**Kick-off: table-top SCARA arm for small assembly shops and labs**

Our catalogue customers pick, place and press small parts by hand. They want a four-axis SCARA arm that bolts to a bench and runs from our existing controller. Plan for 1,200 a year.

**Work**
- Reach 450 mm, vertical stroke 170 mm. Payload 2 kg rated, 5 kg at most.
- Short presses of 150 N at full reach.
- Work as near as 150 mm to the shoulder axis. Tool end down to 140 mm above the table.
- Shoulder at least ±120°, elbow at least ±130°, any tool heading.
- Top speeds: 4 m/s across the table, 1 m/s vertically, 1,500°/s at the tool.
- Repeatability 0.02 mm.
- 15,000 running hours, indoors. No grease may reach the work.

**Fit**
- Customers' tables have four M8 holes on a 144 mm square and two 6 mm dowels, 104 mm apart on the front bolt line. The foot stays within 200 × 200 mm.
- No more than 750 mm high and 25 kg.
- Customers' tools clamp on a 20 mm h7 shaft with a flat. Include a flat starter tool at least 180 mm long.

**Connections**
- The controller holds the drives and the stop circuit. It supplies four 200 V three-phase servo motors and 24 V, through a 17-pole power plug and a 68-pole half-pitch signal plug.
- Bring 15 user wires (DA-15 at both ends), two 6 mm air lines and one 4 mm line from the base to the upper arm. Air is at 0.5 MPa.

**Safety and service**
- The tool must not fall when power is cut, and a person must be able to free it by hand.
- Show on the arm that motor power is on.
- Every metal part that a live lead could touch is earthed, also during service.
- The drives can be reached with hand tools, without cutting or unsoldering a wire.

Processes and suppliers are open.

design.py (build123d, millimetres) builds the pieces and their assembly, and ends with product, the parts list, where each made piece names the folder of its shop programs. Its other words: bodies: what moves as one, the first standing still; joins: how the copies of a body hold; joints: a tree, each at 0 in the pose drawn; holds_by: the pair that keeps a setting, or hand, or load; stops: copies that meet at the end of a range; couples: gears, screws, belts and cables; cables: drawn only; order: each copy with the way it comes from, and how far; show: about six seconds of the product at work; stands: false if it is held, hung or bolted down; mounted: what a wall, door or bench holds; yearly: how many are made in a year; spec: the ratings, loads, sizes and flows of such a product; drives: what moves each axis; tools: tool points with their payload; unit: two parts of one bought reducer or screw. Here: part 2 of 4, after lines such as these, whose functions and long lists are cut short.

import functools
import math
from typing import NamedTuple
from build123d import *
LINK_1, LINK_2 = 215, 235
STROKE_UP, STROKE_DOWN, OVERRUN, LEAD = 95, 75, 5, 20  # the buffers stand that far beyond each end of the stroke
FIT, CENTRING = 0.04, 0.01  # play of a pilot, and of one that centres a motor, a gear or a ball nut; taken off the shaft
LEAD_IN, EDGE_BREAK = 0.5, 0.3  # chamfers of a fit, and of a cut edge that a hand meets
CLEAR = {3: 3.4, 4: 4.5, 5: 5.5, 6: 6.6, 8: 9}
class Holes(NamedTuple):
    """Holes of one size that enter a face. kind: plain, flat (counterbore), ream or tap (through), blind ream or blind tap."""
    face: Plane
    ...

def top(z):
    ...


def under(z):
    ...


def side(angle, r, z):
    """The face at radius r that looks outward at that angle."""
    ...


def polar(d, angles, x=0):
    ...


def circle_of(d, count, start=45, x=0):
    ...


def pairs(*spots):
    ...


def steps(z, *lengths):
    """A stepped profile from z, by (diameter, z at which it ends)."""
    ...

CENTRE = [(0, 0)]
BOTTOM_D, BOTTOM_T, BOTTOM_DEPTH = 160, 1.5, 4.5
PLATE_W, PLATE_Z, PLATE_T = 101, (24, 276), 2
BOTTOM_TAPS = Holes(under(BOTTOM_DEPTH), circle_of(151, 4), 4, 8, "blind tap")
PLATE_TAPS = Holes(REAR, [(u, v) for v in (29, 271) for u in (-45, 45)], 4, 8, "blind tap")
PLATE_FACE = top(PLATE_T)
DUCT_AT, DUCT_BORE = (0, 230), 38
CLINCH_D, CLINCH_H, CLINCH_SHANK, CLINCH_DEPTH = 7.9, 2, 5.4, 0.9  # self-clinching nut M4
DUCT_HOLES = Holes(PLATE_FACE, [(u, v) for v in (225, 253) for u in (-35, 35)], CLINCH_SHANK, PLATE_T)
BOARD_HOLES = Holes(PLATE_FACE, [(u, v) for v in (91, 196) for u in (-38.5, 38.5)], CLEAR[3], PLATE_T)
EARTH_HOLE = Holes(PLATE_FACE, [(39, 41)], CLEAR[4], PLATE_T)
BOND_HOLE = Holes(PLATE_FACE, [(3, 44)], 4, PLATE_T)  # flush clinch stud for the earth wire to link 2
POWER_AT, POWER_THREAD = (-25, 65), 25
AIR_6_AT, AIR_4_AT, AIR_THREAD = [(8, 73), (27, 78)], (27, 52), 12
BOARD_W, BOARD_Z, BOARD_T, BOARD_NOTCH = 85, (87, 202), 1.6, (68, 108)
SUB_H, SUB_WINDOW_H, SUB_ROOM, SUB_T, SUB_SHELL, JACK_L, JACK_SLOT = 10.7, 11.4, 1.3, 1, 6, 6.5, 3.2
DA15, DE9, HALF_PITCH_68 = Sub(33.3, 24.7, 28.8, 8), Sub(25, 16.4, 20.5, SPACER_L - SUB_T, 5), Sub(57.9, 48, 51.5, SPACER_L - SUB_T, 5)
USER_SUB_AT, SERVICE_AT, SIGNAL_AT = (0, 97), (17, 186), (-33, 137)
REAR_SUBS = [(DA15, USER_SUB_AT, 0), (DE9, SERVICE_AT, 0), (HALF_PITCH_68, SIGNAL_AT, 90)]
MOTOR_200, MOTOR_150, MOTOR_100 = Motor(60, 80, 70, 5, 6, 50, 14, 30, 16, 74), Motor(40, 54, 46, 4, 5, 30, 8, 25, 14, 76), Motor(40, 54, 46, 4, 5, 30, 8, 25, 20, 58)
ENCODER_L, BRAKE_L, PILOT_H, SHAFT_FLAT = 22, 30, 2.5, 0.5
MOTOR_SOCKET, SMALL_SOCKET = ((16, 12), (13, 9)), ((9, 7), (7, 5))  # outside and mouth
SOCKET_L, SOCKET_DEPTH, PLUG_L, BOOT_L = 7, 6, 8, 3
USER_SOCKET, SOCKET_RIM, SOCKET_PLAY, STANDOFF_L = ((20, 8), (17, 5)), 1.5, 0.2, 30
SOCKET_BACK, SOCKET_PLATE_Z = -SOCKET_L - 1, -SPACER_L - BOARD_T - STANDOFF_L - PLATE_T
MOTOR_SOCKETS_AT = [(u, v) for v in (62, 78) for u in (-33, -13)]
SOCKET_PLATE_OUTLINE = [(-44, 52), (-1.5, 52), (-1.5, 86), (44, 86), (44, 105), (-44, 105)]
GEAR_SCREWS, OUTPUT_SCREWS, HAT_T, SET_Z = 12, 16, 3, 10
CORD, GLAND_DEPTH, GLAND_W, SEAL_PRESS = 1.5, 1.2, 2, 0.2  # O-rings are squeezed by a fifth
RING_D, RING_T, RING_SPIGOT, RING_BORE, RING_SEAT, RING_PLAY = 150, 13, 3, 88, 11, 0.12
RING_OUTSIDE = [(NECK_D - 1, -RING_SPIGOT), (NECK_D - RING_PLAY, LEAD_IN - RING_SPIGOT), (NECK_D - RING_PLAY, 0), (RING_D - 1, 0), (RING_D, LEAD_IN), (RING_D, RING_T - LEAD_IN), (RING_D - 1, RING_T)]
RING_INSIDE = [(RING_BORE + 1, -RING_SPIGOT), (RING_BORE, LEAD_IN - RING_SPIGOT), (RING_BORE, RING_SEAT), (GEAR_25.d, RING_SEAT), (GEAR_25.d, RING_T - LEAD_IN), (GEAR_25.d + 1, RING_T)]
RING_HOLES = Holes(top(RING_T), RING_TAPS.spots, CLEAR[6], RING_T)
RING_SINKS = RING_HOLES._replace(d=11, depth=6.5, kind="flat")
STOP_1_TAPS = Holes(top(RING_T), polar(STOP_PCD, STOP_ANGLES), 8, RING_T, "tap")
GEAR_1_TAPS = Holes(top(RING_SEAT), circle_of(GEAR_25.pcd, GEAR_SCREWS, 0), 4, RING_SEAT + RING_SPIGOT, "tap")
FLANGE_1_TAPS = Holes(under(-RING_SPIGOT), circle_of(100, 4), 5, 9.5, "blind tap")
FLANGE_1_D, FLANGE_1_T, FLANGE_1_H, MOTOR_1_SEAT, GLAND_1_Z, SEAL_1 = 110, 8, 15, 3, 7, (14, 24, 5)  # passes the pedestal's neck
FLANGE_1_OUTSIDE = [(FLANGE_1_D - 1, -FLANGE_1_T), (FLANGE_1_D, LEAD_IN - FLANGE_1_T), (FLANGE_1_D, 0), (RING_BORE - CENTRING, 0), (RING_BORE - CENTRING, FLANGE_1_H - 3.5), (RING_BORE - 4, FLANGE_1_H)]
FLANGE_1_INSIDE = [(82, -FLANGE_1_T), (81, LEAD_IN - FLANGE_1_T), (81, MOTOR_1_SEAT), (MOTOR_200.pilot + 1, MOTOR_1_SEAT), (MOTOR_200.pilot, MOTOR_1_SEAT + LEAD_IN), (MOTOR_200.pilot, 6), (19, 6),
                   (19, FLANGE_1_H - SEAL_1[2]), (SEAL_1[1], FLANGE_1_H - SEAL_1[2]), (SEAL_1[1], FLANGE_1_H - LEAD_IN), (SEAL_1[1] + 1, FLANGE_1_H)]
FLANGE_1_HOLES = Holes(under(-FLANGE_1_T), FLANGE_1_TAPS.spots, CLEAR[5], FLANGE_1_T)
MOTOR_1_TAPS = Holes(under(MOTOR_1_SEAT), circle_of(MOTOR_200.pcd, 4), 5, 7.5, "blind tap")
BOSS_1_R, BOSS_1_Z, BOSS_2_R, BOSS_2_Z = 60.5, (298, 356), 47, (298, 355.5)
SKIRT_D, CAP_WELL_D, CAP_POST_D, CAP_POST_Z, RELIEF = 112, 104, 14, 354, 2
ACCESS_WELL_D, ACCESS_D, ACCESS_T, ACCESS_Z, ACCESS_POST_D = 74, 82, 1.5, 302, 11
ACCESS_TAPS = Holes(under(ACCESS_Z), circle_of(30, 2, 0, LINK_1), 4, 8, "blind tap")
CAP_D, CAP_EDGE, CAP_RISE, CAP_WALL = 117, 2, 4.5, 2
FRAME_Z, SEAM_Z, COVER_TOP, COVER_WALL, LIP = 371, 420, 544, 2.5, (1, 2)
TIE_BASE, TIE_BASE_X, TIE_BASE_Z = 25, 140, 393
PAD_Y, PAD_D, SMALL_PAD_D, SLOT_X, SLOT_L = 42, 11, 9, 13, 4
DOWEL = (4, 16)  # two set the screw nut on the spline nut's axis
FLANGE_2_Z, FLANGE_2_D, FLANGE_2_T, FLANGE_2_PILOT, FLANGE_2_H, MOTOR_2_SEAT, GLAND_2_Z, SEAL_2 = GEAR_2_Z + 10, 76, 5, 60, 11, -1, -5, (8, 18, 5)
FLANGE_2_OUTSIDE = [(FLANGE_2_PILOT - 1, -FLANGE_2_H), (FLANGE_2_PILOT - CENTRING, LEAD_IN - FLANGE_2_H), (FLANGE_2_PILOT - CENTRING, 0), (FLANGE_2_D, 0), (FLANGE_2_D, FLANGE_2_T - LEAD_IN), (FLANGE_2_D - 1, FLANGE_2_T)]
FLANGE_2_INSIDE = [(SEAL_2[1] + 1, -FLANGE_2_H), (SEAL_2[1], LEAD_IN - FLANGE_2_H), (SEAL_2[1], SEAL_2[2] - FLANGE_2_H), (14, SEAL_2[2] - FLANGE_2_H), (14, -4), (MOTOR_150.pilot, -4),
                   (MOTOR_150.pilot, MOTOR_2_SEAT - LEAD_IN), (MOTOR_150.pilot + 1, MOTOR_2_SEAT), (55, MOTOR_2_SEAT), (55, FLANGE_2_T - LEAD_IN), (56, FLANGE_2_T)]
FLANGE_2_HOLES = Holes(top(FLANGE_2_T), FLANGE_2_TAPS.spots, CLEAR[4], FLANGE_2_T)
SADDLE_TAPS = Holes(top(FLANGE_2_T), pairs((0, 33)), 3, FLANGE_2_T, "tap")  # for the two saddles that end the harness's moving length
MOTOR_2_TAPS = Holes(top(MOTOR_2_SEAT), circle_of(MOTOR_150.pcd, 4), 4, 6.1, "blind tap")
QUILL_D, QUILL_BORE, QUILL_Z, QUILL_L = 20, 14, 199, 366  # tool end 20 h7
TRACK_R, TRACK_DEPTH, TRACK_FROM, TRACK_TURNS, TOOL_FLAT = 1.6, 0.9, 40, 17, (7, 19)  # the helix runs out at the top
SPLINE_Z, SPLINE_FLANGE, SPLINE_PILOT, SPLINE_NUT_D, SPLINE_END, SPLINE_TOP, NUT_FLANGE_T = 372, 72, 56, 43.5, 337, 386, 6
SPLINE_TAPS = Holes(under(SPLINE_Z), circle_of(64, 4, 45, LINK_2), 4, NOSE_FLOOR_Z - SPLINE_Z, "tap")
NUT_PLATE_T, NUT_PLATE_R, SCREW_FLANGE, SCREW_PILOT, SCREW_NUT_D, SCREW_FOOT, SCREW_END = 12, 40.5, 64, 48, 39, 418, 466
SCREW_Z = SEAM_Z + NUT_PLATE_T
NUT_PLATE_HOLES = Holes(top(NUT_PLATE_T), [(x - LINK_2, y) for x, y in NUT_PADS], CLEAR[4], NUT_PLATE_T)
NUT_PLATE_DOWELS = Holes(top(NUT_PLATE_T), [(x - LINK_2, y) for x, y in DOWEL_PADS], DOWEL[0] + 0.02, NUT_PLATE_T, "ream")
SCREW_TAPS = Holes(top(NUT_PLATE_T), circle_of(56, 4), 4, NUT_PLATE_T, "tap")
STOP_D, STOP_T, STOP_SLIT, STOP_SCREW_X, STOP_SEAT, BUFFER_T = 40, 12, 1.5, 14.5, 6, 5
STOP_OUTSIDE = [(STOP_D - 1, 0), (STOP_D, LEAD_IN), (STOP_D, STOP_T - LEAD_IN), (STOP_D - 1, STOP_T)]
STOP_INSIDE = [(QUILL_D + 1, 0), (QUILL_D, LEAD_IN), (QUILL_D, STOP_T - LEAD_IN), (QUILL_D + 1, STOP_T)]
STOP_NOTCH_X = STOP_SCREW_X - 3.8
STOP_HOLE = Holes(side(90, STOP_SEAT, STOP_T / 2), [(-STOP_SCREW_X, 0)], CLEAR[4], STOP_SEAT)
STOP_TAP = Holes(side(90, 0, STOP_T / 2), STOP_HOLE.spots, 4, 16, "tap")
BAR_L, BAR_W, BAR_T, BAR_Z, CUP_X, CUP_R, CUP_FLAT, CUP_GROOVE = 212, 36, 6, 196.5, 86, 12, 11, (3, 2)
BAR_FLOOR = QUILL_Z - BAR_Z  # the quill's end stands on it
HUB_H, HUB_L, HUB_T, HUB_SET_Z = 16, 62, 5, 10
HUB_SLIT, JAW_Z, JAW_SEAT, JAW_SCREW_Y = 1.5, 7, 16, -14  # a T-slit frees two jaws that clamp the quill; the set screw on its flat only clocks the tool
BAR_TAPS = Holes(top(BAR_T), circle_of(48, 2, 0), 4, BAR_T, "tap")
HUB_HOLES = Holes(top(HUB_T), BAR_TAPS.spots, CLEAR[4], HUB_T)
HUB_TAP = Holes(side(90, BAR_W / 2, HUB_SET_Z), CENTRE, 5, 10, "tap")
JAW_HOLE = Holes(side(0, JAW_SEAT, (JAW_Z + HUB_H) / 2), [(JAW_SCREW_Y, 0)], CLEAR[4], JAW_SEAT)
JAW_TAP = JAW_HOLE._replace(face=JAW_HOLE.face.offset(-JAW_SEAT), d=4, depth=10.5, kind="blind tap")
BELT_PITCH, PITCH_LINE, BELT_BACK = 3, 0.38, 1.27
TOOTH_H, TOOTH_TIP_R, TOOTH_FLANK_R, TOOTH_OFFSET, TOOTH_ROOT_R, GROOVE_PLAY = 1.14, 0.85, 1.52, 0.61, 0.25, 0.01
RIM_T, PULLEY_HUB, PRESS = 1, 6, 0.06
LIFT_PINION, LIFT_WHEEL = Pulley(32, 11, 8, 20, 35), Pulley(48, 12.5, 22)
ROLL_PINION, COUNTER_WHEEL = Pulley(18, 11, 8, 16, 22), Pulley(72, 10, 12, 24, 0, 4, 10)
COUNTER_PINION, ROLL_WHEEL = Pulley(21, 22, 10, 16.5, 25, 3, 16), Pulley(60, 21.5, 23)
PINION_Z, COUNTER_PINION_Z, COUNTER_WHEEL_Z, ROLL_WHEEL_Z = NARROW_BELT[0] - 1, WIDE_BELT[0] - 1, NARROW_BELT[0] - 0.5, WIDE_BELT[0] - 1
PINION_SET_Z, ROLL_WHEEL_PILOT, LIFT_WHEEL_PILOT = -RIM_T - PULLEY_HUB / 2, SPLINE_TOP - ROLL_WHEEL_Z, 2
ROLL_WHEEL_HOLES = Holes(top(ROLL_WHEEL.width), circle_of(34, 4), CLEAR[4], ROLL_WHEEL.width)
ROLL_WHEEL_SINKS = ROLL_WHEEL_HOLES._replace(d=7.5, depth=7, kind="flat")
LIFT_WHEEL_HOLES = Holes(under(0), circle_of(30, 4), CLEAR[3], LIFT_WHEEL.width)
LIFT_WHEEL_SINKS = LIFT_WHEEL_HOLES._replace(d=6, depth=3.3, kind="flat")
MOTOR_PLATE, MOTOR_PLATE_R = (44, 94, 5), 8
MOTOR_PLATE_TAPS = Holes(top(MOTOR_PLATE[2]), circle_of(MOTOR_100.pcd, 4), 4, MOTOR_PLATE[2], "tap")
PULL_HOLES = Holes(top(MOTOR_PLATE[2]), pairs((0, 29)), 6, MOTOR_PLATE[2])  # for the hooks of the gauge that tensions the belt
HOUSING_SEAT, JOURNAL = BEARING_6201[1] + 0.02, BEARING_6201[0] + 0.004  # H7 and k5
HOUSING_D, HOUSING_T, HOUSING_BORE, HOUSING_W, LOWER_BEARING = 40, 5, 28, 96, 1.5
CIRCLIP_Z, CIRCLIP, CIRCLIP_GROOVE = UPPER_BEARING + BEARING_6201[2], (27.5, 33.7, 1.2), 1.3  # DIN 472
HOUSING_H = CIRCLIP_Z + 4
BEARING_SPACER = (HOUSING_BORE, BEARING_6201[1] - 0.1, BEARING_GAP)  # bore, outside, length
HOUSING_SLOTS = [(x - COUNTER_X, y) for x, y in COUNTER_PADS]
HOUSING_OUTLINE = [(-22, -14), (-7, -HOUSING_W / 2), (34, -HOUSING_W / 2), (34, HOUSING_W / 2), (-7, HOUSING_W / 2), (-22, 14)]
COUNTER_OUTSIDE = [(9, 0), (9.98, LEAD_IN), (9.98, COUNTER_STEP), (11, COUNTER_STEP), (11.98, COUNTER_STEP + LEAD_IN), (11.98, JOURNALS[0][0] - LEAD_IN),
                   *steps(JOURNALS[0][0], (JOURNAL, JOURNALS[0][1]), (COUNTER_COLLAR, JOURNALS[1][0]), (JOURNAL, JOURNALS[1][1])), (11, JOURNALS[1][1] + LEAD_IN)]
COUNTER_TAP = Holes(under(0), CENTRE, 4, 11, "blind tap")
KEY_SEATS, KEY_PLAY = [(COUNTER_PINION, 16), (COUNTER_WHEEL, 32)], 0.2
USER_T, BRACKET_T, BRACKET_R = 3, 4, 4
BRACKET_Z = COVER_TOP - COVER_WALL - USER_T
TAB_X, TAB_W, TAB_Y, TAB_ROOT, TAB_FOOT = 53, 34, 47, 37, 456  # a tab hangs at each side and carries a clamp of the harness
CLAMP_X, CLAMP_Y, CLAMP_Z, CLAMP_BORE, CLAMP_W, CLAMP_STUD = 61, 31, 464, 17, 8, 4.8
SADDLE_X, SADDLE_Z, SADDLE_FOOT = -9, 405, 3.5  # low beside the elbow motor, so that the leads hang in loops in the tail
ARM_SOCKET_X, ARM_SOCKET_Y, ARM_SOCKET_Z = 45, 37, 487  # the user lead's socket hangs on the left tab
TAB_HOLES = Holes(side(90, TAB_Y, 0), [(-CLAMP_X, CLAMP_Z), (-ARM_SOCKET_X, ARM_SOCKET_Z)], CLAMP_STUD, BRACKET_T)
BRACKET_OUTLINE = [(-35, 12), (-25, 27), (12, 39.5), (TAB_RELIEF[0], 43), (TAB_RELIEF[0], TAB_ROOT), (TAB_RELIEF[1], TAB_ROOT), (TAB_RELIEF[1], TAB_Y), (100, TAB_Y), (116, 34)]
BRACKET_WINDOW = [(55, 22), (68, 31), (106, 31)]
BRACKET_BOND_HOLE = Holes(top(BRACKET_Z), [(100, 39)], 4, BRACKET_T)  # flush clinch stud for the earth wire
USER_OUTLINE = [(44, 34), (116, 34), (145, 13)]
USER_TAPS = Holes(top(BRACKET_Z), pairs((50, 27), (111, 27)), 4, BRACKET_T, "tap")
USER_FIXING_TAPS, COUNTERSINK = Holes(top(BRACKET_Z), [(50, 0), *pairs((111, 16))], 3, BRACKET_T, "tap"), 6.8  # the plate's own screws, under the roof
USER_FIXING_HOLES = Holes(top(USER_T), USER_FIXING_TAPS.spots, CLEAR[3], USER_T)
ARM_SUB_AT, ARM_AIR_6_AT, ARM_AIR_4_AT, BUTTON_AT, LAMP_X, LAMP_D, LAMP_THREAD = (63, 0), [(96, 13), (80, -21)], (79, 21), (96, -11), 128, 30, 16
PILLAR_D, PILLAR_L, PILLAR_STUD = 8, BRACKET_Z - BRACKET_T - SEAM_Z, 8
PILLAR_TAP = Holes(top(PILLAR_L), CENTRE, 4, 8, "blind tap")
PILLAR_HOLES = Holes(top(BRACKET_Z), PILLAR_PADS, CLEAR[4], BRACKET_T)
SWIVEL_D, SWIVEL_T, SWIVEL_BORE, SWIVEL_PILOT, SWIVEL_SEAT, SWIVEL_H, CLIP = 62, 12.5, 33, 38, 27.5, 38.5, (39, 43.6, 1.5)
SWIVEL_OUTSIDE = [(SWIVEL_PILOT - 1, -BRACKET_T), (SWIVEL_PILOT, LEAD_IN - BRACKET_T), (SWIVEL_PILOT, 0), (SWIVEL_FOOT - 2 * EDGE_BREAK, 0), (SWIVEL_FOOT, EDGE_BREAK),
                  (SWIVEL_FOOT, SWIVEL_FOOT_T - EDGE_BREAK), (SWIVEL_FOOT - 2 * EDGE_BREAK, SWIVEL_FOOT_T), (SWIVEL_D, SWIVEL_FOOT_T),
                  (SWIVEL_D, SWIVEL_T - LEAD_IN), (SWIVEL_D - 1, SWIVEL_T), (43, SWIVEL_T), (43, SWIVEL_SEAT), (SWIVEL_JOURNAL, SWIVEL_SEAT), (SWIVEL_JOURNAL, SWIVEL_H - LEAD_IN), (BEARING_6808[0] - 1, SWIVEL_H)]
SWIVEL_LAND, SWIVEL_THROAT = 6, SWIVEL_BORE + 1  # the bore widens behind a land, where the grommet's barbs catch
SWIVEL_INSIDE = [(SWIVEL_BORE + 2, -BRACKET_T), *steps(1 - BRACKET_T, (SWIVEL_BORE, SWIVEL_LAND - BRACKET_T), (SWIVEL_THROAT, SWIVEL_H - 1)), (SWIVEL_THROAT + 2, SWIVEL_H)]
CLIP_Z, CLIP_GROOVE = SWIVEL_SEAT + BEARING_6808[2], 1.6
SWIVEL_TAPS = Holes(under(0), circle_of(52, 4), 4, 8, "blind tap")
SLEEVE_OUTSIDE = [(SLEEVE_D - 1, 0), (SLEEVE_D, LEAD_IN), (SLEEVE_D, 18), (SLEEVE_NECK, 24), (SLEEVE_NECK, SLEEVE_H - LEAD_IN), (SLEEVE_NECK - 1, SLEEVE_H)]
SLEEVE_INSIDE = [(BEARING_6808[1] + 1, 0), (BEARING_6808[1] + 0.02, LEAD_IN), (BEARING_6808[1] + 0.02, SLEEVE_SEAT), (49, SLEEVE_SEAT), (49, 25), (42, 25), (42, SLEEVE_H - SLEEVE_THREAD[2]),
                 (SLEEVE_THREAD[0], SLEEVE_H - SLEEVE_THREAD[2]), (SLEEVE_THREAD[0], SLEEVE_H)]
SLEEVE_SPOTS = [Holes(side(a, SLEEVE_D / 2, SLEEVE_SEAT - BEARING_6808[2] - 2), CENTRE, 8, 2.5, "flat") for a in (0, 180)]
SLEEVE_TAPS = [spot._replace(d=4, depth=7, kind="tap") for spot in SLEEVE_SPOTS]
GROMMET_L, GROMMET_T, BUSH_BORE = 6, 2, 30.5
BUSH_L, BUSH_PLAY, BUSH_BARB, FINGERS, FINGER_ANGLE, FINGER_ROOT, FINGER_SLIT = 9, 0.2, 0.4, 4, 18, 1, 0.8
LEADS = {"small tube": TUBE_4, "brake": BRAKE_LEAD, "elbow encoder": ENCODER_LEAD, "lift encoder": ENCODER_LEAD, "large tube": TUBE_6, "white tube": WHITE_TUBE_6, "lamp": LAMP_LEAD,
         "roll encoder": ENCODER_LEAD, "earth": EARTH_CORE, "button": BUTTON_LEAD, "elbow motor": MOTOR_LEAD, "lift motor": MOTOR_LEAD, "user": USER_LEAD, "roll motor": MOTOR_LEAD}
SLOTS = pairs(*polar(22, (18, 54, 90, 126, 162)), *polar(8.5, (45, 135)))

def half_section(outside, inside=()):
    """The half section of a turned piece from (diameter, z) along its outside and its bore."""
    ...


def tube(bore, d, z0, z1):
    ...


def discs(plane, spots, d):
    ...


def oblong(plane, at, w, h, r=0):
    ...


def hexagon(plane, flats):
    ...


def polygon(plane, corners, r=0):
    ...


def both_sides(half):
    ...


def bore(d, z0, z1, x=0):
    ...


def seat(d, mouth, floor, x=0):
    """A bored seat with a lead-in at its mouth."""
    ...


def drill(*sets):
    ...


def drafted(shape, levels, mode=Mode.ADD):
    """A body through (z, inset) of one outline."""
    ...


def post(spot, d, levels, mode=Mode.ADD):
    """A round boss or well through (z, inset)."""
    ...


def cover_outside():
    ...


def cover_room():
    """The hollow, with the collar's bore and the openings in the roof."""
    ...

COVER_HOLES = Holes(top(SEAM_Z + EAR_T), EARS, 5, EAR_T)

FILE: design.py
def make_cover():
    with BuildPart() as cover:
        add(cover_outside())
        add(cover_room(), mode=Mode.SUBTRACT)
        drill(COVER_HOLES)
    return cover.part


CAP_SEAT, CAP_FOOT = 4.5, CAP_POST_Z - BOSS_1_Z[1]


def dome(r, edge, rise):
    """The half section of a shallow dome that stands on z = 0."""
    with BuildSketch(Plane.XZ) as section:
        with BuildLine():
            Polyline((0, edge + rise), (0, 0), (r, 0), (r - 0.05, edge))
            Spline((0, edge + rise), (r - 0.05, edge), tangents=((1, 0), (r, -2 * rise)))
        make_face()
    return section.sketch


def cap_room():
    with BuildPart() as room:
        revolve(dome(CAP_WELL_D / 2 - 2.5, CAP_EDGE - CAP_WALL + 1.2, CAP_RISE - 1.2), Axis.Z)
        post((0, 0), CAP_WELL_D - 5, [(-3, -0.2), (0, 0)])
        post((0, 0), 8.4, [(CAP_FOOT, 0.2), (CAP_EDGE + CAP_RISE, -0.2)], Mode.SUBTRACT)
    return room.part


def cap_outside():
    with BuildPart() as skin:
        revolve(dome(CAP_D / 2, CAP_EDGE, CAP_RISE), Axis.Z)
        post((0, 0), CAP_WELL_D - 1.6, [(-3, 0.3), (0, 0)])
    return skin.part


def cap_hole():
    return half_section([(CLEAR[3], CAP_FOOT), (CLEAR[3] + 0.2, CAP_SEAT), (6, CAP_SEAT), (6.2, CAP_EDGE + CAP_RISE + 1)])


def make_cap():
    with BuildPart() as cap:
        add(cap_outside())
        add(cap_room(), mode=Mode.SUBTRACT)
        revolve(cap_hole(), Axis.Z, mode=Mode.SUBTRACT)
    return cap.part


# ================================================================ turned and milled pieces
def make_shoulder_ring():
    with BuildPart() as ring:
        revolve(half_section(RING_OUTSIDE, RING_INSIDE), Axis.Z)
        drill(RING_HOLES, RING_SINKS, STOP_1_TAPS, GEAR_1_TAPS, FLANGE_1_TAPS)
    return ring.part


def gland(bore_d, z):
    """The groove of an O-ring that seals in that bore: its floor, from, to."""
    return bore_d - 2 * GLAND_DEPTH, z - GLAND_W / 2, z + GLAND_W / 2


def cut_gland(bore_d, z):
    floor, z0, z1 = gland(bore_d, z)
    revolve(tube(floor, bore_d, z0, z1), Axis.Z, mode=Mode.SUBTRACT)


def make_shoulder_flange():
    with BuildPart() as flange:
        revolve(half_section(FLANGE_1_OUTSIDE, FLANGE_1_INSIDE), Axis.Z)
        cut_gland(RING_BORE, GLAND_1_Z)
        drill(FLANGE_1_HOLES, MOTOR_1_TAPS)
    return flange.part


def make_elbow_flange():
    with BuildPart() as flange:
        revolve(half_section(FLANGE_2_OUTSIDE, FLANGE_2_INSIDE), Axis.Z)
        cut_gland(FLANGE_2_PILOT, GLAND_2_Z)
        drill(FLANGE_2_HOLES, MOTOR_2_TAPS, SADDLE_TAPS)
    return flange.part


def make_swivel_base():
    with BuildPart() as base:
        revolve(half_section(SWIVEL_OUTSIDE, SWIVEL_INSIDE), Axis.Z)
        revolve(tube(CLIP[0], SWIVEL_D, CLIP_Z, CLIP_Z + CLIP_GROOVE), Axis.Z, mode=Mode.SUBTRACT)
        drill(SWIVEL_TAPS)
    return base.part


def make_swivel_sleeve():
    with BuildPart() as sleeve:
        revolve(half_section(SLEEVE_OUTSIDE, SLEEVE_INSIDE), Axis.Z)
        drill(*SLEEVE_SPOTS, *SLEEVE_TAPS)
    return sleeve.part


PILLAR_OUTSIDE = [(3, -PILLAR_STUD), (4, LEAD_IN - PILLAR_STUD), (4, -1.5), (3, -1.5), (3, 0), (PILLAR_D, 0), (PILLAR_D, PILLAR_L - LEAD_IN), (PILLAR_D - 1, PILLAR_L)]
PILLAR_FLATS = (7, 96, 108)  # across, from, to


def make_pillar():
    with BuildPart() as pillar:
        revolve(half_section(PILLAR_OUTSIDE), Axis.Z)
        drill(PILLAR_TAP)
        for way in (1, -1):
            extrude(oblong(top(PILLAR_FLATS[1]), (way * (PILLAR_FLATS[0] / 2 + 1), 0), 2, PILLAR_D), PILLAR_FLATS[2] - PILLAR_FLATS[1], mode=Mode.SUBTRACT)
    return pillar.part


def make_stop_collar():
    with BuildPart() as collar:
        revolve(half_section(STOP_OUTSIDE, STOP_INSIDE), Axis.Z)
        extrude(oblong(top(0), (STOP_NOTCH_X + 7, STOP_SEAT + 7), 14, 14), STOP_T, mode=Mode.SUBTRACT)
        drill(STOP_HOLE, STOP_TAP)
        extrude(oblong(top(0), (STOP_D / 2, 0), STOP_D, STOP_SLIT), STOP_T, mode=Mode.SUBTRACT)
    return collar.part


def key_plan(plane, length, width):
    with BuildSketch(plane) as plan:
        SlotOverall(length, width, rotation=90)
    return plan.sketch


def make_countershaft():
    with BuildPart() as shaft:
        revolve(half_section(COUNTER_OUTSIDE), Axis.Z)
        drill(COUNTER_TAP)
        for p, z in KEY_SEATS:
            extrude(key_plan(side(0, p.key_floor, z), p.key_l + KEY_PLAY, p.key), p.key, mode=Mode.SUBTRACT)
    return shaft.part


def slots(plane, spots):
    with BuildSketch(plane) as sketch:
        with Locations(*spots):
            SlotCenterToCenter(SLOT_L, CLEAR[4])
    return sketch.sketch


def housing_plan():
    return polygon(top(0), HOUSING_OUTLINE, 4)


def make_counter_housing():
    with BuildPart() as housing:
        extrude(housing_plan(), HOUSING_T)
        extrude(discs(top(0), CENTRE, HOUSING_D), HOUSING_H)
        bore(HOUSING_BORE, 0, HOUSING_H)
        seat(HOUSING_SEAT, HOUSING_H, LOWER_BEARING)
        bore(CIRCLIP[1], CIRCLIP_Z, CIRCLIP_Z + CIRCLIP_GROOVE)
        extrude(slots(top(0), HOUSING_SLOTS), HOUSING_T, mode=Mode.SUBTRACT)
    return housing.part


def make_bearing_spacer():
    with BuildPart() as spacer:
        revolve(tube(*BEARING_SPACER[:2], 0, BEARING_SPACER[2]), Axis.Z)
    return spacer.part


def nut_plate_plan():
    (x, y), r = NUT_PLATE_HOLES.spots[0], 5.2
    with BuildSketch() as plan:
        with BuildLine():
            ThreePointArc((0, -NUT_PLATE_R), (NUT_PLATE_R, 0), (0, NUT_PLATE_R))
            Polyline((0, NUT_PLATE_R), (x - r, y + r), (x - r, -y - r), (0, -NUT_PLATE_R))
        make_face()
        fillet(plan.vertices().group_by(Axis.X)[0], 5)
    return plan.sketch


def make_nut_plate():
    with BuildPart() as plate:
        extrude(nut_plate_plan(), NUT_PLATE_T)
        seat(SCREW_PILOT, NUT_PLATE_T, 0)
        drill(NUT_PLATE_HOLES, NUT_PLATE_DOWELS, SCREW_TAPS)
    return plate.part


def hub_plan():
    return oblong(top(0), (0, 0), HUB_L, BAR_W, 8)


def jaws_plan():
    return oblong(top(0), (0, 0), 2 * JAW_SEAT, BAR_W, 1)


def make_tool_hub():
    with BuildPart() as hub:
        extrude(hub_plan(), HUB_T)
        extrude(jaws_plan(), HUB_H)
        seat(QUILL_D + 0.02, HUB_H, 0)
        drill(HUB_HOLES, HUB_TAP, JAW_HOLE, JAW_TAP)
        extrude(oblong(top(JAW_Z), (0, -BAR_W / 2), HUB_L, BAR_W), -HUB_SLIT, mode=Mode.SUBTRACT)
        extrude(oblong(top(JAW_Z), (0, -BAR_W / 2), HUB_SLIT, BAR_W), HUB_H - JAW_Z, mode=Mode.SUBTRACT)
    return hub.part


def bar_plan():
    with BuildSketch() as plan:
        SlotOverall(BAR_L, BAR_W)
    return plan.sketch


def cup_plan(grow):
    """The D-shaped groove at the bar's end: its middle line, or that much outside it."""
    r = CUP_R + grow
    with BuildSketch(top(BAR_T)) as plan:
        with BuildLine():
            ThreePointArc((CUP_X, -r), (CUP_X + r, 0), (CUP_X, r))
            Polyline((CUP_X, r), (CUP_X - CUP_FLAT - grow, r), (CUP_X - CUP_FLAT - grow, -r), (CUP_X, -r))
        make_face()
        fillet(plan.vertices().group_by(Axis.X)[0], 3 + grow)
    return plan.sketch


def make_tool_bar():
    with BuildPart() as bar:
        extrude(bar_plan(), BAR_T)
        extrude(cup_plan(CUP_GROOVE[0] / 2), -CUP_GROOVE[1], mode=Mode.SUBTRACT)
        extrude(cup_plan(-CUP_GROOVE[0] / 2), -CUP_GROOVE[1])
        seat(QUILL_D + 0.5, BAR_T, BAR_FLOOR)
        bore(QUILL_BORE, 0, BAR_FLOOR)
        drill(BAR_TAPS)
    return bar.part


# ================================================================ pulleys and belts
def tooth(grow=0):
    """A 3GT tooth that stands on x = 0 and points to -x, or the groove that is that much wider."""
    tip, flank = TOOTH_TIP_R + grow, TOOTH_FLANK_R + grow
    slant = math.asin(TOOTH_OFFSET / (TOOTH_FLANK_R - TOOTH_TIP_R))
    x, y, half = TOOTH_TIP_R - TOOTH_H - tip * math.cos(slant), tip * math.sin(slant), flank - TOOTH_OFFSET
    with BuildSketch() as sketch:
        with BuildLine():
            RadiusArc((0, half), (x, y), -flank)
            ThreePointArc((x, y), (-TOOTH_H - grow, 0), (x, -y))
            RadiusArc((x, -y), (0, -half), -flank)
            Polyline((0, -half), (BELT_BACK / 2, -half), (BELT_BACK / 2, half), (0, half))
        make_face()
    return sketch.sketch


def toothed_section(p):
    groove = tooth(GROOVE_PLAY)
    with BuildSketch() as section:
        Circle(p.d / 2)
        with PolarLocations(p.d / 2, p.teeth):
            add(groove, mode=Mode.SUBTRACT)
        fillet([v for v in section.vertices() if math.hypot(v.X, v.Y) > p.d / 2 - 0.01], TOOTH_ROOT_R)
    return section.sketch


def plain_bore(d, z0, z1):
    return [(d + 0.6, z0), (d, z0 + 0.3), (d, z1 - 0.3), (d + 0.6, z1)]


def over_the_teeth(p):
    """Clears the teeth, and chamfers their ends for the belt."""
    return [(p.d - 2 * LEAD_IN, 0), (p.d + 0.2, LEAD_IN + 0.1), (p.d + 0.2, p.width - LEAD_IN - 0.1), (p.d - 2 * LEAD_IN, p.width)]


def pinion_taps(p):
    """One set screw on the shaft's flat and one across it."""
    return [Holes(side(a, p.hub / 2, PINION_SET_Z), CENTRE, 3, (p.hub - p.bore) / 2 + 1, "tap") for a in (0, 90)]


def make_motor_pulley(p):
    """Bought with its flanges, the hub below."""
    low, high = -RIM_T - PULLEY_HUB, p.width + RIM_T
    with BuildPart() as pulley:
        extrude(toothed_section(p), p.width)
        revolve(half_section([*steps(low, (p.hub, -RIM_T), (p.rim, -RIM_T / 2)), (p.d, 0)]), Axis.Z)
        revolve(half_section([(p.d, p.width), (p.rim, high - RIM_T / 2), (p.rim, high)]), Axis.Z)
        revolve(half_section(plain_bore(p.bore, low, high)), Axis.Z, mode=Mode.SUBTRACT)
        drill(*pinion_taps(p))
    return pulley.part


COUNTER_WHEEL_H, COUNTER_PINION_H, RIM_SEAT = SEAM_Z + LOWER_BEARING - COUNTER_WHEEL_Z, COUNTER_WHEEL_Z - COUNTER_PINION_Z, COUNTER_PINION.hub + PRESS
COUNTER_PINION_PROFILE = ([(RIM_SEAT - 0.4, -RIM_T), *steps(0.2 - RIM_T, (RIM_SEAT, 0), (COUNTER_PINION.d + 0.2, COUNTER_PINION.width), (RIM_SEAT, COUNTER_PINION.width + RIM_T)), (RIM_SEAT - 0.6, COUNTER_PINION_H)],
                          plain_bore(COUNTER_PINION.bore, -RIM_T, COUNTER_PINION_H))
COUNTER_WHEEL_PROFILE = ([*over_the_teeth(COUNTER_WHEEL), *steps(COUNTER_WHEEL.width, (COUNTER_WHEEL.hub, COUNTER_WHEEL_H - 1), (18, COUNTER_WHEEL_H))], plain_bore(COUNTER_WHEEL.bore, 0, COUNTER_WHEEL_H))
ROLL_WHEEL_PROFILE = (over_the_teeth(ROLL_WHEEL), [(SPLINE_NUT_D + 1, 0), *steps(LEAD_IN, (SPLINE_NUT_D + FIT, ROLL_WHEEL_PILOT), (ROLL_WHEEL.bore, ROLL_WHEEL.width))])
LIFT_WHEEL_PROFILE = (over_the_teeth(LIFT_WHEEL), [*steps(0, (LIFT_WHEEL.bore, LIFT_WHEEL.width - LIFT_WHEEL_PILOT), (SCREW_NUT_D + FIT, LIFT_WHEEL.width - LEAD_IN)), (SCREW_NUT_D + 1, LIFT_WHEEL.width)])
RIM_PROFILE = ([(COUNTER_PINION.d + 1, 0), (COUNTER_PINION.rim, RIM_T / 2), (COUNTER_PINION.rim, RIM_T)], [(COUNTER_PINION.hub + 0.4, 0), (COUNTER_PINION.hub, 0.2), (COUNTER_PINION.hub, RIM_T)])


def make_pulley(p, profile, *holes):
    """Turned from toothed bar."""
    low, high = profile[0][0][1], profile[0][-1][1]
    with BuildPart() as pulley:
        extrude(Pos(0, 0, low) * toothed_section(p), high - low)
        revolve(half_section(*profile), Axis.Z, mode=Mode.INTERSECT)
        drill(*holes)
        if p.key:
            extrude(oblong(top(low), (p.key_roof / 2, 0), p.key_roof, p.key), high - low, mode=Mode.SUBTRACT)
    return pulley.part


def make_counter_pinion():
    return make_pulley(COUNTER_PINION, COUNTER_PINION_PROFILE)


def make_counter_wheel():
    return make_pulley(COUNTER_WHEEL, COUNTER_WHEEL_PROFILE)


def make_roll_wheel():
    return make_pulley(ROLL_WHEEL, ROLL_WHEEL_PROFILE, ROLL_WHEEL_HOLES, ROLL_WHEEL_SINKS)


def make_lift_wheel():
    return make_pulley(LIFT_WHEEL, LIFT_WHEEL_PROFILE, LIFT_WHEEL_HOLES, LIFT_WHEEL_SINKS)


def make_counter_rim():
    with BuildPart() as rim:
        revolve(half_section(*RIM_PROFILE), Axis.Z)
    return rim.part


def make_belt(pinion, wheel, centres, width):
    """From the pinion at the origin to the wheel on +x, with its teeth drawn along the free runs."""
    slant = math.degrees(math.asin((wheel.d - pinion.d) / 2 / centres))
    run = centres * math.cos(math.radians(slant))

    def loop(grow):
        (a, b), (c, d) = polar(pinion.d + 2 * grow, (90 + slant, -90 - slant)), polar(wheel.d + 2 * grow, (90 + slant, -90 - slant), centres)
        with BuildSketch() as sketch:
            with BuildLine():
                ThreePointArc(a, (-pinion.d / 2 - grow, 0), b)
                Line(b, d)
                ThreePointArc(d, (centres + wheel.d / 2 + grow, 0), c)
                Line(c, a)
            make_face()
        return sketch.sketch

    one = tooth()
    with BuildPart() as belt:
        extrude(loop(BELT_BACK), width)
        extrude(loop(0.01), width, mode=Mode.SUBTRACT)
        with BuildSketch() as teeth:
            with Locations(*[Rot(0, 0, way * slant) * Pos(x, way * pinion.d / 2) * Rot(0, 0, way * 90) for way in (1, -1) for x in range(9, int(run) - 9, BELT_PITCH)]):
                add(one)
        extrude(teeth.sketch, width)
    return belt.part


# ================================================================ sheet pieces and the board
def make_bottom_cover():
    with BuildPart() as cover:
        extrude(discs(top(0), CENTRE, BOTTOM_D - 1), BOTTOM_T)
        extrude(discs(top(0), BOTTOM_TAPS.spots, CLEAR[4]), BOTTOM_T, mode=Mode.SUBTRACT)
    return cover.part


def make_access_plate():
    with BuildPart() as plate:
        extrude(discs(top(0), CENTRE, ACCESS_D), ACCESS_T)
        extrude(discs(top(0), [(x - LINK_1, y) for x, y in ACCESS_TAPS.spots], CLEAR[4]), ACCESS_T, mode=Mode.SUBTRACT)
    return plate.part


def sub_window(sub, at, turn, thickness):
    """The standard cut-out, with a slot out to each jack post."""
    with BuildSketch() as window:
        with Locations(Pos(*at) * Rot(0, 0, turn)):
            RectangleRounded(sub.window, SUB_WINDOW_H, 1.5)
            SlotCenterToCenter(sub.posts, JACK_SLOT)
    extrude(window.sketch, thickness, mode=Mode.SUBTRACT)

def make_connector_plate():
    with BuildPart() as plate:
        extrude(oblong(top(0), (0, sum(PLATE_Z) / 2), PLATE_W, PLATE_Z[1] - PLATE_Z[0], 2), PLATE_T)
        for spots, d in (([DUCT_AT], DUCT_BORE), ([POWER_AT], POWER_THREAD + 0.4), ([*AIR_6_AT, AIR_4_AT], AIR_THREAD + 0.4), (PLATE_TAPS.spots, CLEAR[4])):
            drill(Holes(PLATE_FACE, spots, d, PLATE_T))
        for sub, at, turn in REAR_SUBS:
            sub_window(sub, at, turn, PLATE_T)
        drill(BOARD_HOLES, DUCT_HOLES, EARTH_HOLE, BOND_HOLE)
    return plate.part


def make_socket_plate():
    with BuildPart() as plate:
        extrude(polygon(top(0), SOCKET_PLATE_OUTLINE, 3), PLATE_T)
        for at, (outside, _) in [(USER_SUB_AT, USER_SOCKET), *[(at, MOTOR_SOCKET) for at in MOTOR_SOCKETS_AT]]:
            extrude(oblong(top(0), at, *[size + SOCKET_PLAY for size in outside], 0.5), PLATE_T, mode=Mode.SUBTRACT)
        drill(BOARD_HOLES._replace(spots=BOARD_HOLES.spots[:2]))
    return plate.part


def make_user_plate():
    with BuildPart() as plate:
        extrude(polygon(top(0), both_sides(USER_OUTLINE), 3), USER_T)
        for spots, d in (([*ARM_AIR_6_AT, ARM_AIR_4_AT, BUTTON_AT], AIR_THREAD + 0.4), ([(LAMP_X, 0)], LAMP_THREAD + 0.4), (USER_TAPS.spots, CLEAR[4])):
            drill(Holes(top(USER_T), spots, d, USER_T))
        drill(USER_FIXING_HOLES)
        for spot in USER_FIXING_HOLES.spots:
            post(spot, COUNTERSINK, [(USER_T - 2, 2), (USER_T, 0)], Mode.SUBTRACT)
        sub_window(DA15, ARM_SUB_AT, 90, USER_T)
    return plate.part


def make_motor_plate():
    with BuildPart() as plate:
        extrude(oblong(top(0), (0, 0), *MOTOR_PLATE[:2], MOTOR_PLATE_R), MOTOR_PLATE[2])
        bore(MOTOR_100.pilot + 0.2, 0, MOTOR_PLATE[2])
        extrude(slots(top(0), pairs((-SLOT_X, PAD_Y), (SLOT_X, PAD_Y))), MOTOR_PLATE[2], mode=Mode.SUBTRACT)
        drill(MOTOR_PLATE_TAPS, PULL_HOLES)
    return plate.part


def bracket_plan(plane):
    outline, window = polygon(Plane.XY, both_sides(BRACKET_OUTLINE), 1.5), polygon(Plane.XY, both_sides(BRACKET_WINDOW), 3)
    with BuildSketch(plane) as plan:
        add(outline)
        add(window, mode=Mode.SUBTRACT)
        Circle(SWIVEL_PILOT / 2 + 0.15, mode=Mode.SUBTRACT)
        with Locations(*SWIVEL_TAPS.spots):
            Circle(CLEAR[4] / 2, mode=Mode.SUBTRACT)
    return plan.sketch


def make_bracket():
    """A roof on four pillars for the swivel and the user plate. Nothing stands behind the swivel, so that the cover can tilt and thread off over the conduit's elbow."""
    t, r, roof = BRACKET_T, BRACKET_R, BRACKET_Z - BRACKET_T
    with BuildPart() as bracket:
        with BuildSketch(Plane.YZ.offset(TAB_X)) as tab:
            Polygon((TAB_ROOT, roof), (TAB_Y - t, roof), (TAB_Y - t, TAB_FOOT), (TAB_Y, TAB_FOOT), (TAB_Y, BRACKET_Z), (TAB_ROOT, BRACKET_Z), align=None)
            for corner, radius in (((TAB_Y - t, roof), r), ((TAB_Y, BRACKET_Z), r + t)):
                fillet(tab.vertices().sort_by_distance(corner)[0], radius)
        extrude(amount=TAB_W / 2, both=True)
        drill(TAB_HOLES)
        mirror(about=Plane.XZ)
        extrude(bracket_plan(top(roof)), t)
        drill(PILLAR_HOLES, USER_TAPS, USER_FIXING_TAPS, BRACKET_BOND_HOLE)
    return bracket.part


ENCODER_HEADERS, BRAKE_HEADER, LAMP_HEADER, BUTTON_HEADER = [(8, 131), (-20, 165), (-20, 148), (-20, 131)], (-20, 117), (12, 117), (1, 117)
CELL_AT = (12.5, 189)
CELL_HOLES = [(CELL_AT[0] + x, CELL_AT[1]) for x in (-8.5, 8.5)]  # for the cell's holder
BOARD_OUTLINE = [(-BOARD_W / 2, BOARD_Z[0]), (-BOARD_NOTCH[0] / 2, BOARD_Z[0]), (-BOARD_NOTCH[0] / 2, BOARD_NOTCH[1]), (BOARD_NOTCH[0] / 2, BOARD_NOTCH[1]), (BOARD_NOTCH[0] / 2, BOARD_Z[0]),
                 (BOARD_W / 2, BOARD_Z[0]), (BOARD_W / 2, BOARD_Z[1]), (-BOARD_W / 2, BOARD_Z[1])]


def make_relay_board():
    with BuildPart() as board:
        extrude(polygon(top(0), BOARD_OUTLINE, 1.5), BOARD_T)
        extrude(discs(top(0), BOARD_HOLES.spots + CELL_HOLES, 3.2), BOARD_T, mode=Mode.SUBTRACT)
    return board.part


# ================================================================ bought pieces
def make_screw(d, length, head="cap"):
    across, high, key = {"cap": {3: (5.5, 3, 2.5), 4: (7, 4, 3), 5: (8.5, 5, 4), 6: (10, 6, 5), 8: (13, 8, 6)}, "button": {3: (5.7, 1.65, 2), 4: (7.6, 2.2, 2.5)}}[head][d]
    crown = [(across, 0.9 * high), (0.9 * across, high)] if head == "cap" else [(across, 0.15 * high), (0.9 * across, 0.4 * high), (0.7 * across, 0.75 * high), (0.42 * across, high)]
    with BuildPart() as screw:
        revolve(half_section([(0.77 * d, -length), (d, 0.12 * d - length), (d, 0), (across, 0), *crown]), Axis.Z)
        extrude(hexagon(top(high), key), -0.55 * high, mode=Mode.SUBTRACT)
    return screw.part


def make_washer_screw(d, length, head, washer):
    """Its captive washer stands on z = 0."""
    with BuildPart() as screw:
        add(Pos(0, 0, washer[1]) * make_screw(d, length, head))
        extrude(discs(top(0), CENTRE, washer[0]), washer[1])
    return screw.part


def make_countersunk_screw():
    with BuildPart() as screw:
        revolve(half_section([(2.3, -6), (3, -5.65), (3, -1.86), (6.72, 0)]), Axis.Z)
        extrude(hexagon(top(0), 2), -1.1, mode=Mode.SUBTRACT)
    return screw.part


def make_set_screw(d, length):
    with BuildPart() as screw:
        revolve(half_section([(0.7 * d, -length), (d, 0.15 * d - length), (d, 0)]), Axis.Z)
        extrude(hexagon(top(0), d / 2), -0.4 * length, mode=Mode.SUBTRACT)
    return screw.part


def make_dowel():
    d, length = DOWEL
    with BuildPart() as dowel:
        revolve(half_section([(d - 0.8, 0), (d, 0.4), (d, length - 0.4), (d - 0.8, length)]), Axis.Z)
    return dowel.part


def make_clinch_stud():
    """M4 x 12, its head flush with z = 0."""
    with BuildPart() as stud:
        revolve(half_section([(4, 0), (4, 11.5), (3.1, 12)]), Axis.Z)
    return stud.part


def make_ring(bore_d, d, height):
    with BuildPart() as ring:
        revolve(tube(bore_d, d, 0, height), Axis.Z)
    return ring.part


def make_retaining_ring(size):
    with BuildPart() as ring:
        revolve(tube(*size[:2], 0, size[2]), Axis.Z, 345)
    return ring.part


PAD_BRASS, WASHER_T, LUG_L = (4, 2), 0.8, 15
NUT_T, JACK_NUT_T, LAMP_NUT_T, POWER_NUT_T, EARTH_NUT_T = 3, 2.4, 5, 6, 3.2


def make_brass_pad():
    with BuildPart() as pad:
        revolve(half_section(steps(0, PAD_BRASS)), Axis.Z)
    return pad.part


def make_nut(thread, flats, height):
    with BuildPart() as nut:
        extrude(hexagon(top(0), flats), height)
        bore(thread, 0, height)
    return nut.part


def make_standoff():
    with BuildPart() as standoff:
        extrude(hexagon(top(0), 5.5), STANDOFF_L)
        extrude(discs(top(0), CENTRE, 3), -6)
        bore(3, STANDOFF_L - 7, STANDOFF_L)
    return standoff.part


def make_clinch_nut():
    with BuildPart() as nut:
        revolve(half_section(steps(-CLINCH_DEPTH, (CLINCH_SHANK, 0), (CLINCH_D, CLINCH_H)), steps(-CLINCH_DEPTH, (4, CLINCH_H))), Axis.Z)
    return nut.part


def make_key(p):
    with BuildPart() as key:
        extrude(key_plan(top(0), p.key_l, p.key - 0.01), p.key)
    return key.part


def make_earth_lug():
    with BuildPart() as terminal:
        revolve(tube(4.3, 8, 0, WASHER_T), Axis.Z)
        extrude(oblong(top(0), (6, 0), 6, 3), WASHER_T)
        extrude(discs(Plane.YZ.offset(8), [(0, 1.75)], 3.5), LUG_L - 8)
    return terminal.part


def make_grommet():
    """A rubber plug with a hole for each lead, which takes their pull; its flange lies under z = 0."""
    with BuildPart() as grommet:
        revolve(half_section([*steps(-GROMMET_T, (DUCT_BORE + 5, 0), (DUCT_BORE + 0.8, GROMMET_L - 1)), (DUCT_BORE - 1, GROMMET_L)]), Axis.Z)
        for at, (d, _) in zip(SLOTS, LEADS.values()):
            extrude(discs(top(-GROMMET_T), [(at[0], -at[1])], d), GROMMET_L + GROMMET_T, mode=Mode.SUBTRACT)
    return grommet.part


def make_open_grommet():
    """A smooth snap bush with a round lip, in which the bundle slides and turns freely; its flange lies under z = 0, and its fingers catch behind the swivel's land."""
    d, catch = SWIVEL_BORE - BUSH_PLAY, SWIVEL_LAND + BUSH_PLAY
    with BuildPart() as bush:
        revolve(half_section([*steps(-GROMMET_T, (SWIVEL_BORE + 5, 0), (d, BUSH_L - 1)), (d - 1, BUSH_L)], steps(-GROMMET_T, (BUSH_BORE, BUSH_L))), Axis.Z)
        fillet(bush.edges().group_by(Axis.Z)[0].sort_by(SortBy.RADIUS)[0], 2.5)
        for start in range(0, 360, 360 // FINGERS):
            barb = half_section([(SWIVEL_BORE + 2 * BUSH_BARB, catch), (d, BUSH_L - 1)], steps(catch, (d - 1, BUSH_L - 1)))
            revolve(Rot(0, 0, start) * barb, Axis.Z, FINGER_ANGLE)
            for angle in (start, start + FINGER_ANGLE):
                extrude(oblong(side(angle, d / 2, FINGER_ROOT + BUSH_L / 2), (0, 0), FINGER_SLIT, BUSH_L), 2, both=True, mode=Mode.SUBTRACT)
    return bush.part


def push_mount(y, length, height):
    """For what stands at y: a foot of that length and height, whose slit, barbed stud is pushed through the tab on +y."""
    foot, barb = TAB_Y - BRACKET_T - y, TAB_Y - y
    with BuildPart() as mount:
        revolve(half_section([*steps(foot, (CLAMP_STUD - 0.1, barb), (CLAMP_STUD + 0.8, barb + 0.3)), (CLAMP_STUD - 1, barb + 2)]).rotate(Axis.X, -90), Axis.Y)
        extrude(oblong(side(90, foot + 0.5, 0), (0, 0), 1.4, 2 * CLAMP_STUD), BRACKET_T + 2, mode=Mode.SUBTRACT)
        extrude(oblong(side(90, foot, 0), (0, 0), length, height), -foot)
    return mount.part


def add_clamp_ring():
    """About x, with round lips."""
    with BuildSketch() as section:
        with Locations((0, (CLAMP_BORE + 1.5) / 2)):
            RectangleRounded(CLAMP_W, 1.5, 0.7)
    extrude(discs(Plane.YZ, CENTRE, CLAMP_BORE + 1.5), CLAMP_W / 2, both=True, mode=Mode.SUBTRACT)
    revolve(section.sketch, Axis.X)


def make_harness_clamp():
    with BuildPart() as clamp:
        add(push_mount(CLAMP_Y, CLAMP_W, 12))
        add_clamp_ring()
    return clamp.part


def make_harness_saddle():
    """Its foot reaches forward, with a slot across for the screw."""
    floor, (x, y) = FLANGE_2_Z + FLANGE_2_T - SADDLE_Z, SADDLE_TAPS.spots[0]
    with BuildPart() as saddle:
        extrude(oblong(top(floor), (0, 0), CLAMP_W, 12), -floor)
        extrude(oblong(top(floor), ((x - SADDLE_X) / 2, 0), x - SADDLE_X + CLAMP_W, 12), SADDLE_FOOT)
        add_clamp_ring()
        with BuildSketch(top(floor)):
            with Locations((x - SADDLE_X, 0)):
                SlotCenterToCenter(2 * (y - CLAMP_Y), CLEAR[3], rotation=90)
        extrude(amount=SADDLE_FOOT, mode=Mode.SUBTRACT)
    return saddle.part


def make_tie_base():
    """A square pad with a bridge, under which a tie passes either way."""
    with BuildPart() as base:
        extrude(oblong(top(0), (0, 0), TIE_BASE, TIE_BASE, 2), 2)
        drafted(lambda plane, inset: oblong(plane, (0, 0), 16 - 2 * inset, 16 - 2 * inset, 1), [(2, 0), (5, 3)])
        for w, h in ((TIE_BASE, 5), (5, TIE_BASE)):
            extrude(oblong(top(2), (0, 0), w, h), 1.6, mode=Mode.SUBTRACT)
    return base.part


def make_o_ring(bore_d):
    with BuildPart() as ring:
        Torus((bore_d + CORD) / 2, CORD / 2)
    return ring.part


def make_oil_seal(shaft, d, h):
    with BuildPart() as seal:
        revolve(half_section(steps(0, (d + SEAL_PRESS, h)), [(shaft + 1.5, 0), (shaft - 0.3, h - 1.5), (shaft + 1.5, h)]), Axis.Z)
        revolve(tube(shaft + 4, d - 2.5, 1.5, h), Axis.Z, mode=Mode.SUBTRACT)
    return seal.part


def bearing_ring(size, outer):
    bore_d, d, width = size
    split_d = bore_d + 0.32 * (d - bore_d)
    return make_ring(split_d + 0.1, d, width) if outer else make_ring(bore_d, split_d, width)


def motor_plan(m, z, relieved=True):
    with BuildSketch(top(z)) as plan:
        Rectangle(m.square, m.square)
        Circle(m.corners / 2, mode=Mode.INTERSECT)
        with Locations(*circle_of(m.pcd + 3 * relieved, 4)):
            Circle(m.screw + 2 if relieved else CLEAR[m.screw] / 2, mode=Mode.SUBTRACT)
    return plan.sketch


def socket_face(m, z):
    return side(0, m.square / 2 + SOCKET_L, z)


def plug_plan(plane, w, h):
    """One corner is cut off as a key."""
    return polygon(plane, [(-w / 2, -h / 2), (w / 2, -h / 2), (w / 2, h / 4), (w / 2 - h / 4, h / 2), (-w / 2, h / 2)])


def add_socket(face, size=MOTOR_SOCKET):
    outside, (w, h) = size
    extrude(oblong(face, (0, 0), *outside, 1), -SOCKET_L - 1)
    extrude(plug_plan(face, w, h), -SOCKET_DEPTH, mode=Mode.SUBTRACT)
    extrude(oblong(face.offset(-2), (0, -outside[1] / 2), w / 3 + 1, 4), -3, mode=Mode.SUBTRACT)


def make_panel_socket(size):
    """Its mouth is on z = 0. It snaps into the plate from behind, up to its rim."""
    (w, h), catch = size[0], SOCKET_BACK + PLATE_T + 0.05
    with BuildPart() as socket:
        extrude(polygon(Plane.XZ, [(w / 2 - 0.2, catch), (w / 2 + 0.5, catch), (w / 2 - 0.2, -1)]), h / 4, both=True)
        mirror(about=Plane.YZ)
        add_socket(top(0), size)
        extrude(oblong(top(SOCKET_BACK), (0, 0), w + 2 * SOCKET_RIM, h, 1), -SOCKET_RIM)
    return socket.part


def make_hanging_socket():
    with BuildPart() as socket:
        add(Pos(0, 0, SOCKET_BACK / 2) * push_mount(ARM_SOCKET_Y, 14, -SOCKET_BACK))
        add_socket(top(0), USER_SOCKET)
    return socket.part


def make_plug(size, angled=False):
    """A keyed plug with a latch, its shoulder on z = 0. An angled plug's lead leaves toward +x."""
    outside, (w, h) = size
    with BuildPart() as plug:
        extrude(oblong(top(0), (0, 0), *outside, 1.5), PLUG_L)
        extrude(plug_plan(top(0), w - 0.1, h - 0.1), 0.3 - SOCKET_DEPTH)
        extrude(plug_plan(top(0), w - 2, h - 2), 0.3 - SOCKET_DEPTH, mode=Mode.SUBTRACT)
        extrude(polygon(Plane.YZ, [(-h / 2 + 0.2, -2.05), (-h / 2 - 0.4, -2.05), (-h / 2 + 0.2, -4.8)]), w / 6, both=True)
        if angled:
            extrude(discs(side(0, outside[0] / 2, PLUG_L / 2), CENTRE, PLUG_L - 1), BOOT_L)
    return plug.part


def power_z(m):
    return 12 - m.length


def make_motor_case(m):
    """The stator, with its face on z = 0 and the shaft toward +z."""
    with BuildPart() as case:
        extrude(motor_plan(m, 0, False), -m.ear)
        extrude(motor_plan(m, -m.ear), m.ear - m.length)
        revolve(half_section([(m.pilot - CENTRING, 0), (m.pilot - CENTRING, PILOT_H - LEAD_IN), (m.pilot - 1, PILOT_H)]), Axis.Z)
        revolve(half_section(steps(-m.length, (m.shaft + 0.05, 7.95 - m.length), (m.square / 2 + 1, -9.95), (m.shaft + 0.05, PILOT_H))), Axis.Z, mode=Mode.SUBTRACT)
        add_socket(socket_face(m, power_z(m)))
    return case.part


def make_rotor(m, tail=0):
    with BuildPart() as rotor:
        profile = steps(-m.length - tail - 10, (m.shaft - 0.01, 8 - m.length), (m.square / 2, -10), (m.shaft - 0.01, m.reach - LEAD_IN))
        revolve(half_section([*profile, (m.shaft - 1, m.reach)]), Axis.Z)
        extrude(oblong(top(m.reach), (m.shaft / 2 - SHAFT_FLAT + 1, 0), 2, m.shaft), -m.flat, mode=Mode.SUBTRACT)
    return rotor.part


def make_motor_end(m, length, room):
    """An encoder or a brake on the motor's rear, from z = 0 down."""
    with BuildPart() as end:
        extrude(motor_plan(m, 0), -length)
        bore(m.shaft + 1, -room, 0)
        add_socket(socket_face(m, -length / 2))
    return end.part


def gear_holes(g, z0, z1):
    drill(Holes(top(z1), circle_of(g.pcd, GEAR_SCREWS, 0), CLEAR[g.screw], z1 - z0))


def o_ring_groove(bore_d, z0, z1):
    revolve(tube(bore_d - 0.2, bore_d + 4, z0, z1), Axis.Z, mode=Mode.SUBTRACT)


def make_flexspline(g):
    """The thin hat, its brim on z = 0; teeth left off."""
    with BuildPart() as hat:
        revolve(half_section([(g.d - 1, 0), (g.d - CENTRING, LEAD_IN), (g.d - CENTRING, HAT_T), (g.wave + 1.6, HAT_T), (g.wave + 1.6, g.height - 1.5)], steps(0, (g.race - 3, HAT_T - 0.8), (g.wave, g.height - 1.5))), Axis.Z)
        gear_holes(g, 0, HAT_T)
        o_ring_groove(g.seals[0], 0, GLAND_DEPTH)
    return hat.part


def race(g, play):
    """The roller track between the rings."""
    middle = (g.ring_h + HAT_T) / 2
    return [(g.race + play, middle - 3), (g.race + play + 4, middle - 1), (g.race + play + 4, middle + 1), (g.race + play, middle + 3)]


def make_gear_ring(g):
    with BuildPart() as ring:
        revolve(half_section(steps(HAT_T, (g.d - CENTRING, g.ring_h)), [(g.race + 0.1, HAT_T), *race(g, 0.1), (g.race + 0.1, g.ring_h)]), Axis.Z)
        gear_holes(g, HAT_T, g.ring_h)
    return ring.part


def output_taps(g):
    return Holes(top(g.height), circle_of(g.out_pcd, OUTPUT_SCREWS, 0), g.screw, 10, "blind tap")


def make_circular_spline(g):
    with BuildPart() as output:
        outside = [(g.race, HAT_T + 1), *race(g, 0), (g.race, g.ring_h), (g.out_d - FIT, g.ring_h), (g.out_d - FIT, g.height - LEAD_IN), (g.out_d - 1, g.height)]
        revolve(half_section(outside, steps(HAT_T + 1, (g.wave + 6, g.height - 14), (g.wave + 1.8, g.height))), Axis.Z)
        drill(output_taps(g))
        o_ring_groove(g.seals[1], g.height - GLAND_DEPTH, g.height)
    return output.part


def wave_taps(g, m):
    return [Holes(side(a, g.hub / 2, SET_Z), CENTRE, 5, (g.hub - m.shaft) / 2 + 1.5, "tap") for a in (0, 90)]


def make_wave_generator(g, m):
    """Hub, Oldham insert and cam with its bearing, drawn as one."""
    with BuildPart() as cam:
        revolve(half_section(steps(3, (g.hub, g.shaft_end), (g.hub + 6, g.height - 13), (g.wave - 0.1, g.height - 2)), steps(3, (m.shaft, g.shaft_end), (g.hub - 8, g.height - 2))), Axis.Z)
        with BuildSketch(top(g.height - 2)):
            Circle(g.wave / 2 - 1.5)
            Ellipse(g.wave / 2 - 5.5, g.wave / 2 - 6.5, mode=Mode.SUBTRACT)
        extrude(amount=-2, mode=Mode.SUBTRACT)
        drill(*wave_taps(g, m))
    return cam.part


TRACK_D = QUILL_D + 2 * (TRACK_R - TRACK_DEPTH)
TRACKS = circle_of(TRACK_D, 4)


def make_quill():
    with BuildPart() as turn:
        with BuildLine() as helix:
            Helix(LEAD, LEAD, TRACK_D / 2)
        with BuildSketch(Plane.XZ):
            with Locations((TRACK_D / 2, 0)):
                Circle(TRACK_R + 0.2)
        sweep(path=helix.line, is_frenet=True)
    with BuildPart() as quill:
        revolve(half_section([(QUILL_D - 1, 0), (QUILL_D, LEAD_IN), (QUILL_D, QUILL_L - LEAD_IN), (QUILL_D - 1, QUILL_L)], steps(0, (QUILL_BORE, QUILL_L))), Axis.Z)
        add([Pos(0, 0, TRACK_FROM + k * LEAD) * turn.part for k in range(TRACK_TURNS)], mode=Mode.SUBTRACT)
        extrude(discs(top(0), TRACKS, 2 * TRACK_R), QUILL_L, mode=Mode.SUBTRACT)
        extrude(oblong(top(TOOL_FLAT[0]), (0, QUILL_D / 2), QUILL_D, 2), TOOL_FLAT[1] - TOOL_FLAT[0], mode=Mode.SUBTRACT)
    return quill.part


def nut_race(d, z):
    return [(d, z - 4), (d + 3, z - 2), (d + 3, z + 2), (d, z + 4)]


def make_spline_housing():
    with BuildPart() as housing:
        outside = [(SPLINE_PILOT - 3, -19), (SPLINE_PILOT, -17.5), *steps(-NUT_FLANGE_T, (SPLINE_FLANGE, 0), (SPLINE_PILOT - CENTRING, 6))]
        outside.insert(2, (SPLINE_PILOT, -NUT_FLANGE_T))
        revolve(half_section(outside, [(SPLINE_NUT_D + 0.1, -19), *nut_race(SPLINE_NUT_D + 0.1, -6), (SPLINE_NUT_D + 0.1, 6)]), Axis.Z)
        drill(Holes(top(0), [(x - LINK_2, y) for x, y in SPLINE_TAPS.spots], CLEAR[4], NUT_FLANGE_T))
    return housing.part


SPLINE_NUT_TAPS = Holes(top(SPLINE_TOP - SPLINE_Z), ROLL_WHEEL_HOLES.spots, 4, 10, "blind tap")
SCREW_NUT_TAPS = Holes(under(SCREW_FOOT - SCREW_Z), LIFT_WHEEL_HOLES.spots, 3, 7, "blind tap")


def make_spline_nut():
    low, high = SPLINE_END - SPLINE_Z, SPLINE_TOP - SPLINE_Z
    with BuildPart() as nut:
        revolve(half_section([(31, low), (33, low + 1), (33, -19), (SPLINE_NUT_D, -19), *nut_race(SPLINE_NUT_D, -6), (SPLINE_NUT_D, high)], steps(low, (QUILL_D + 0.1, high))), Axis.Z)
        extrude(discs(top(low + 3), TRACKS, 2 * TRACK_R - 0.08), high - low - 6)  # rows of balls
        drill(SPLINE_NUT_TAPS)
    return nut.part
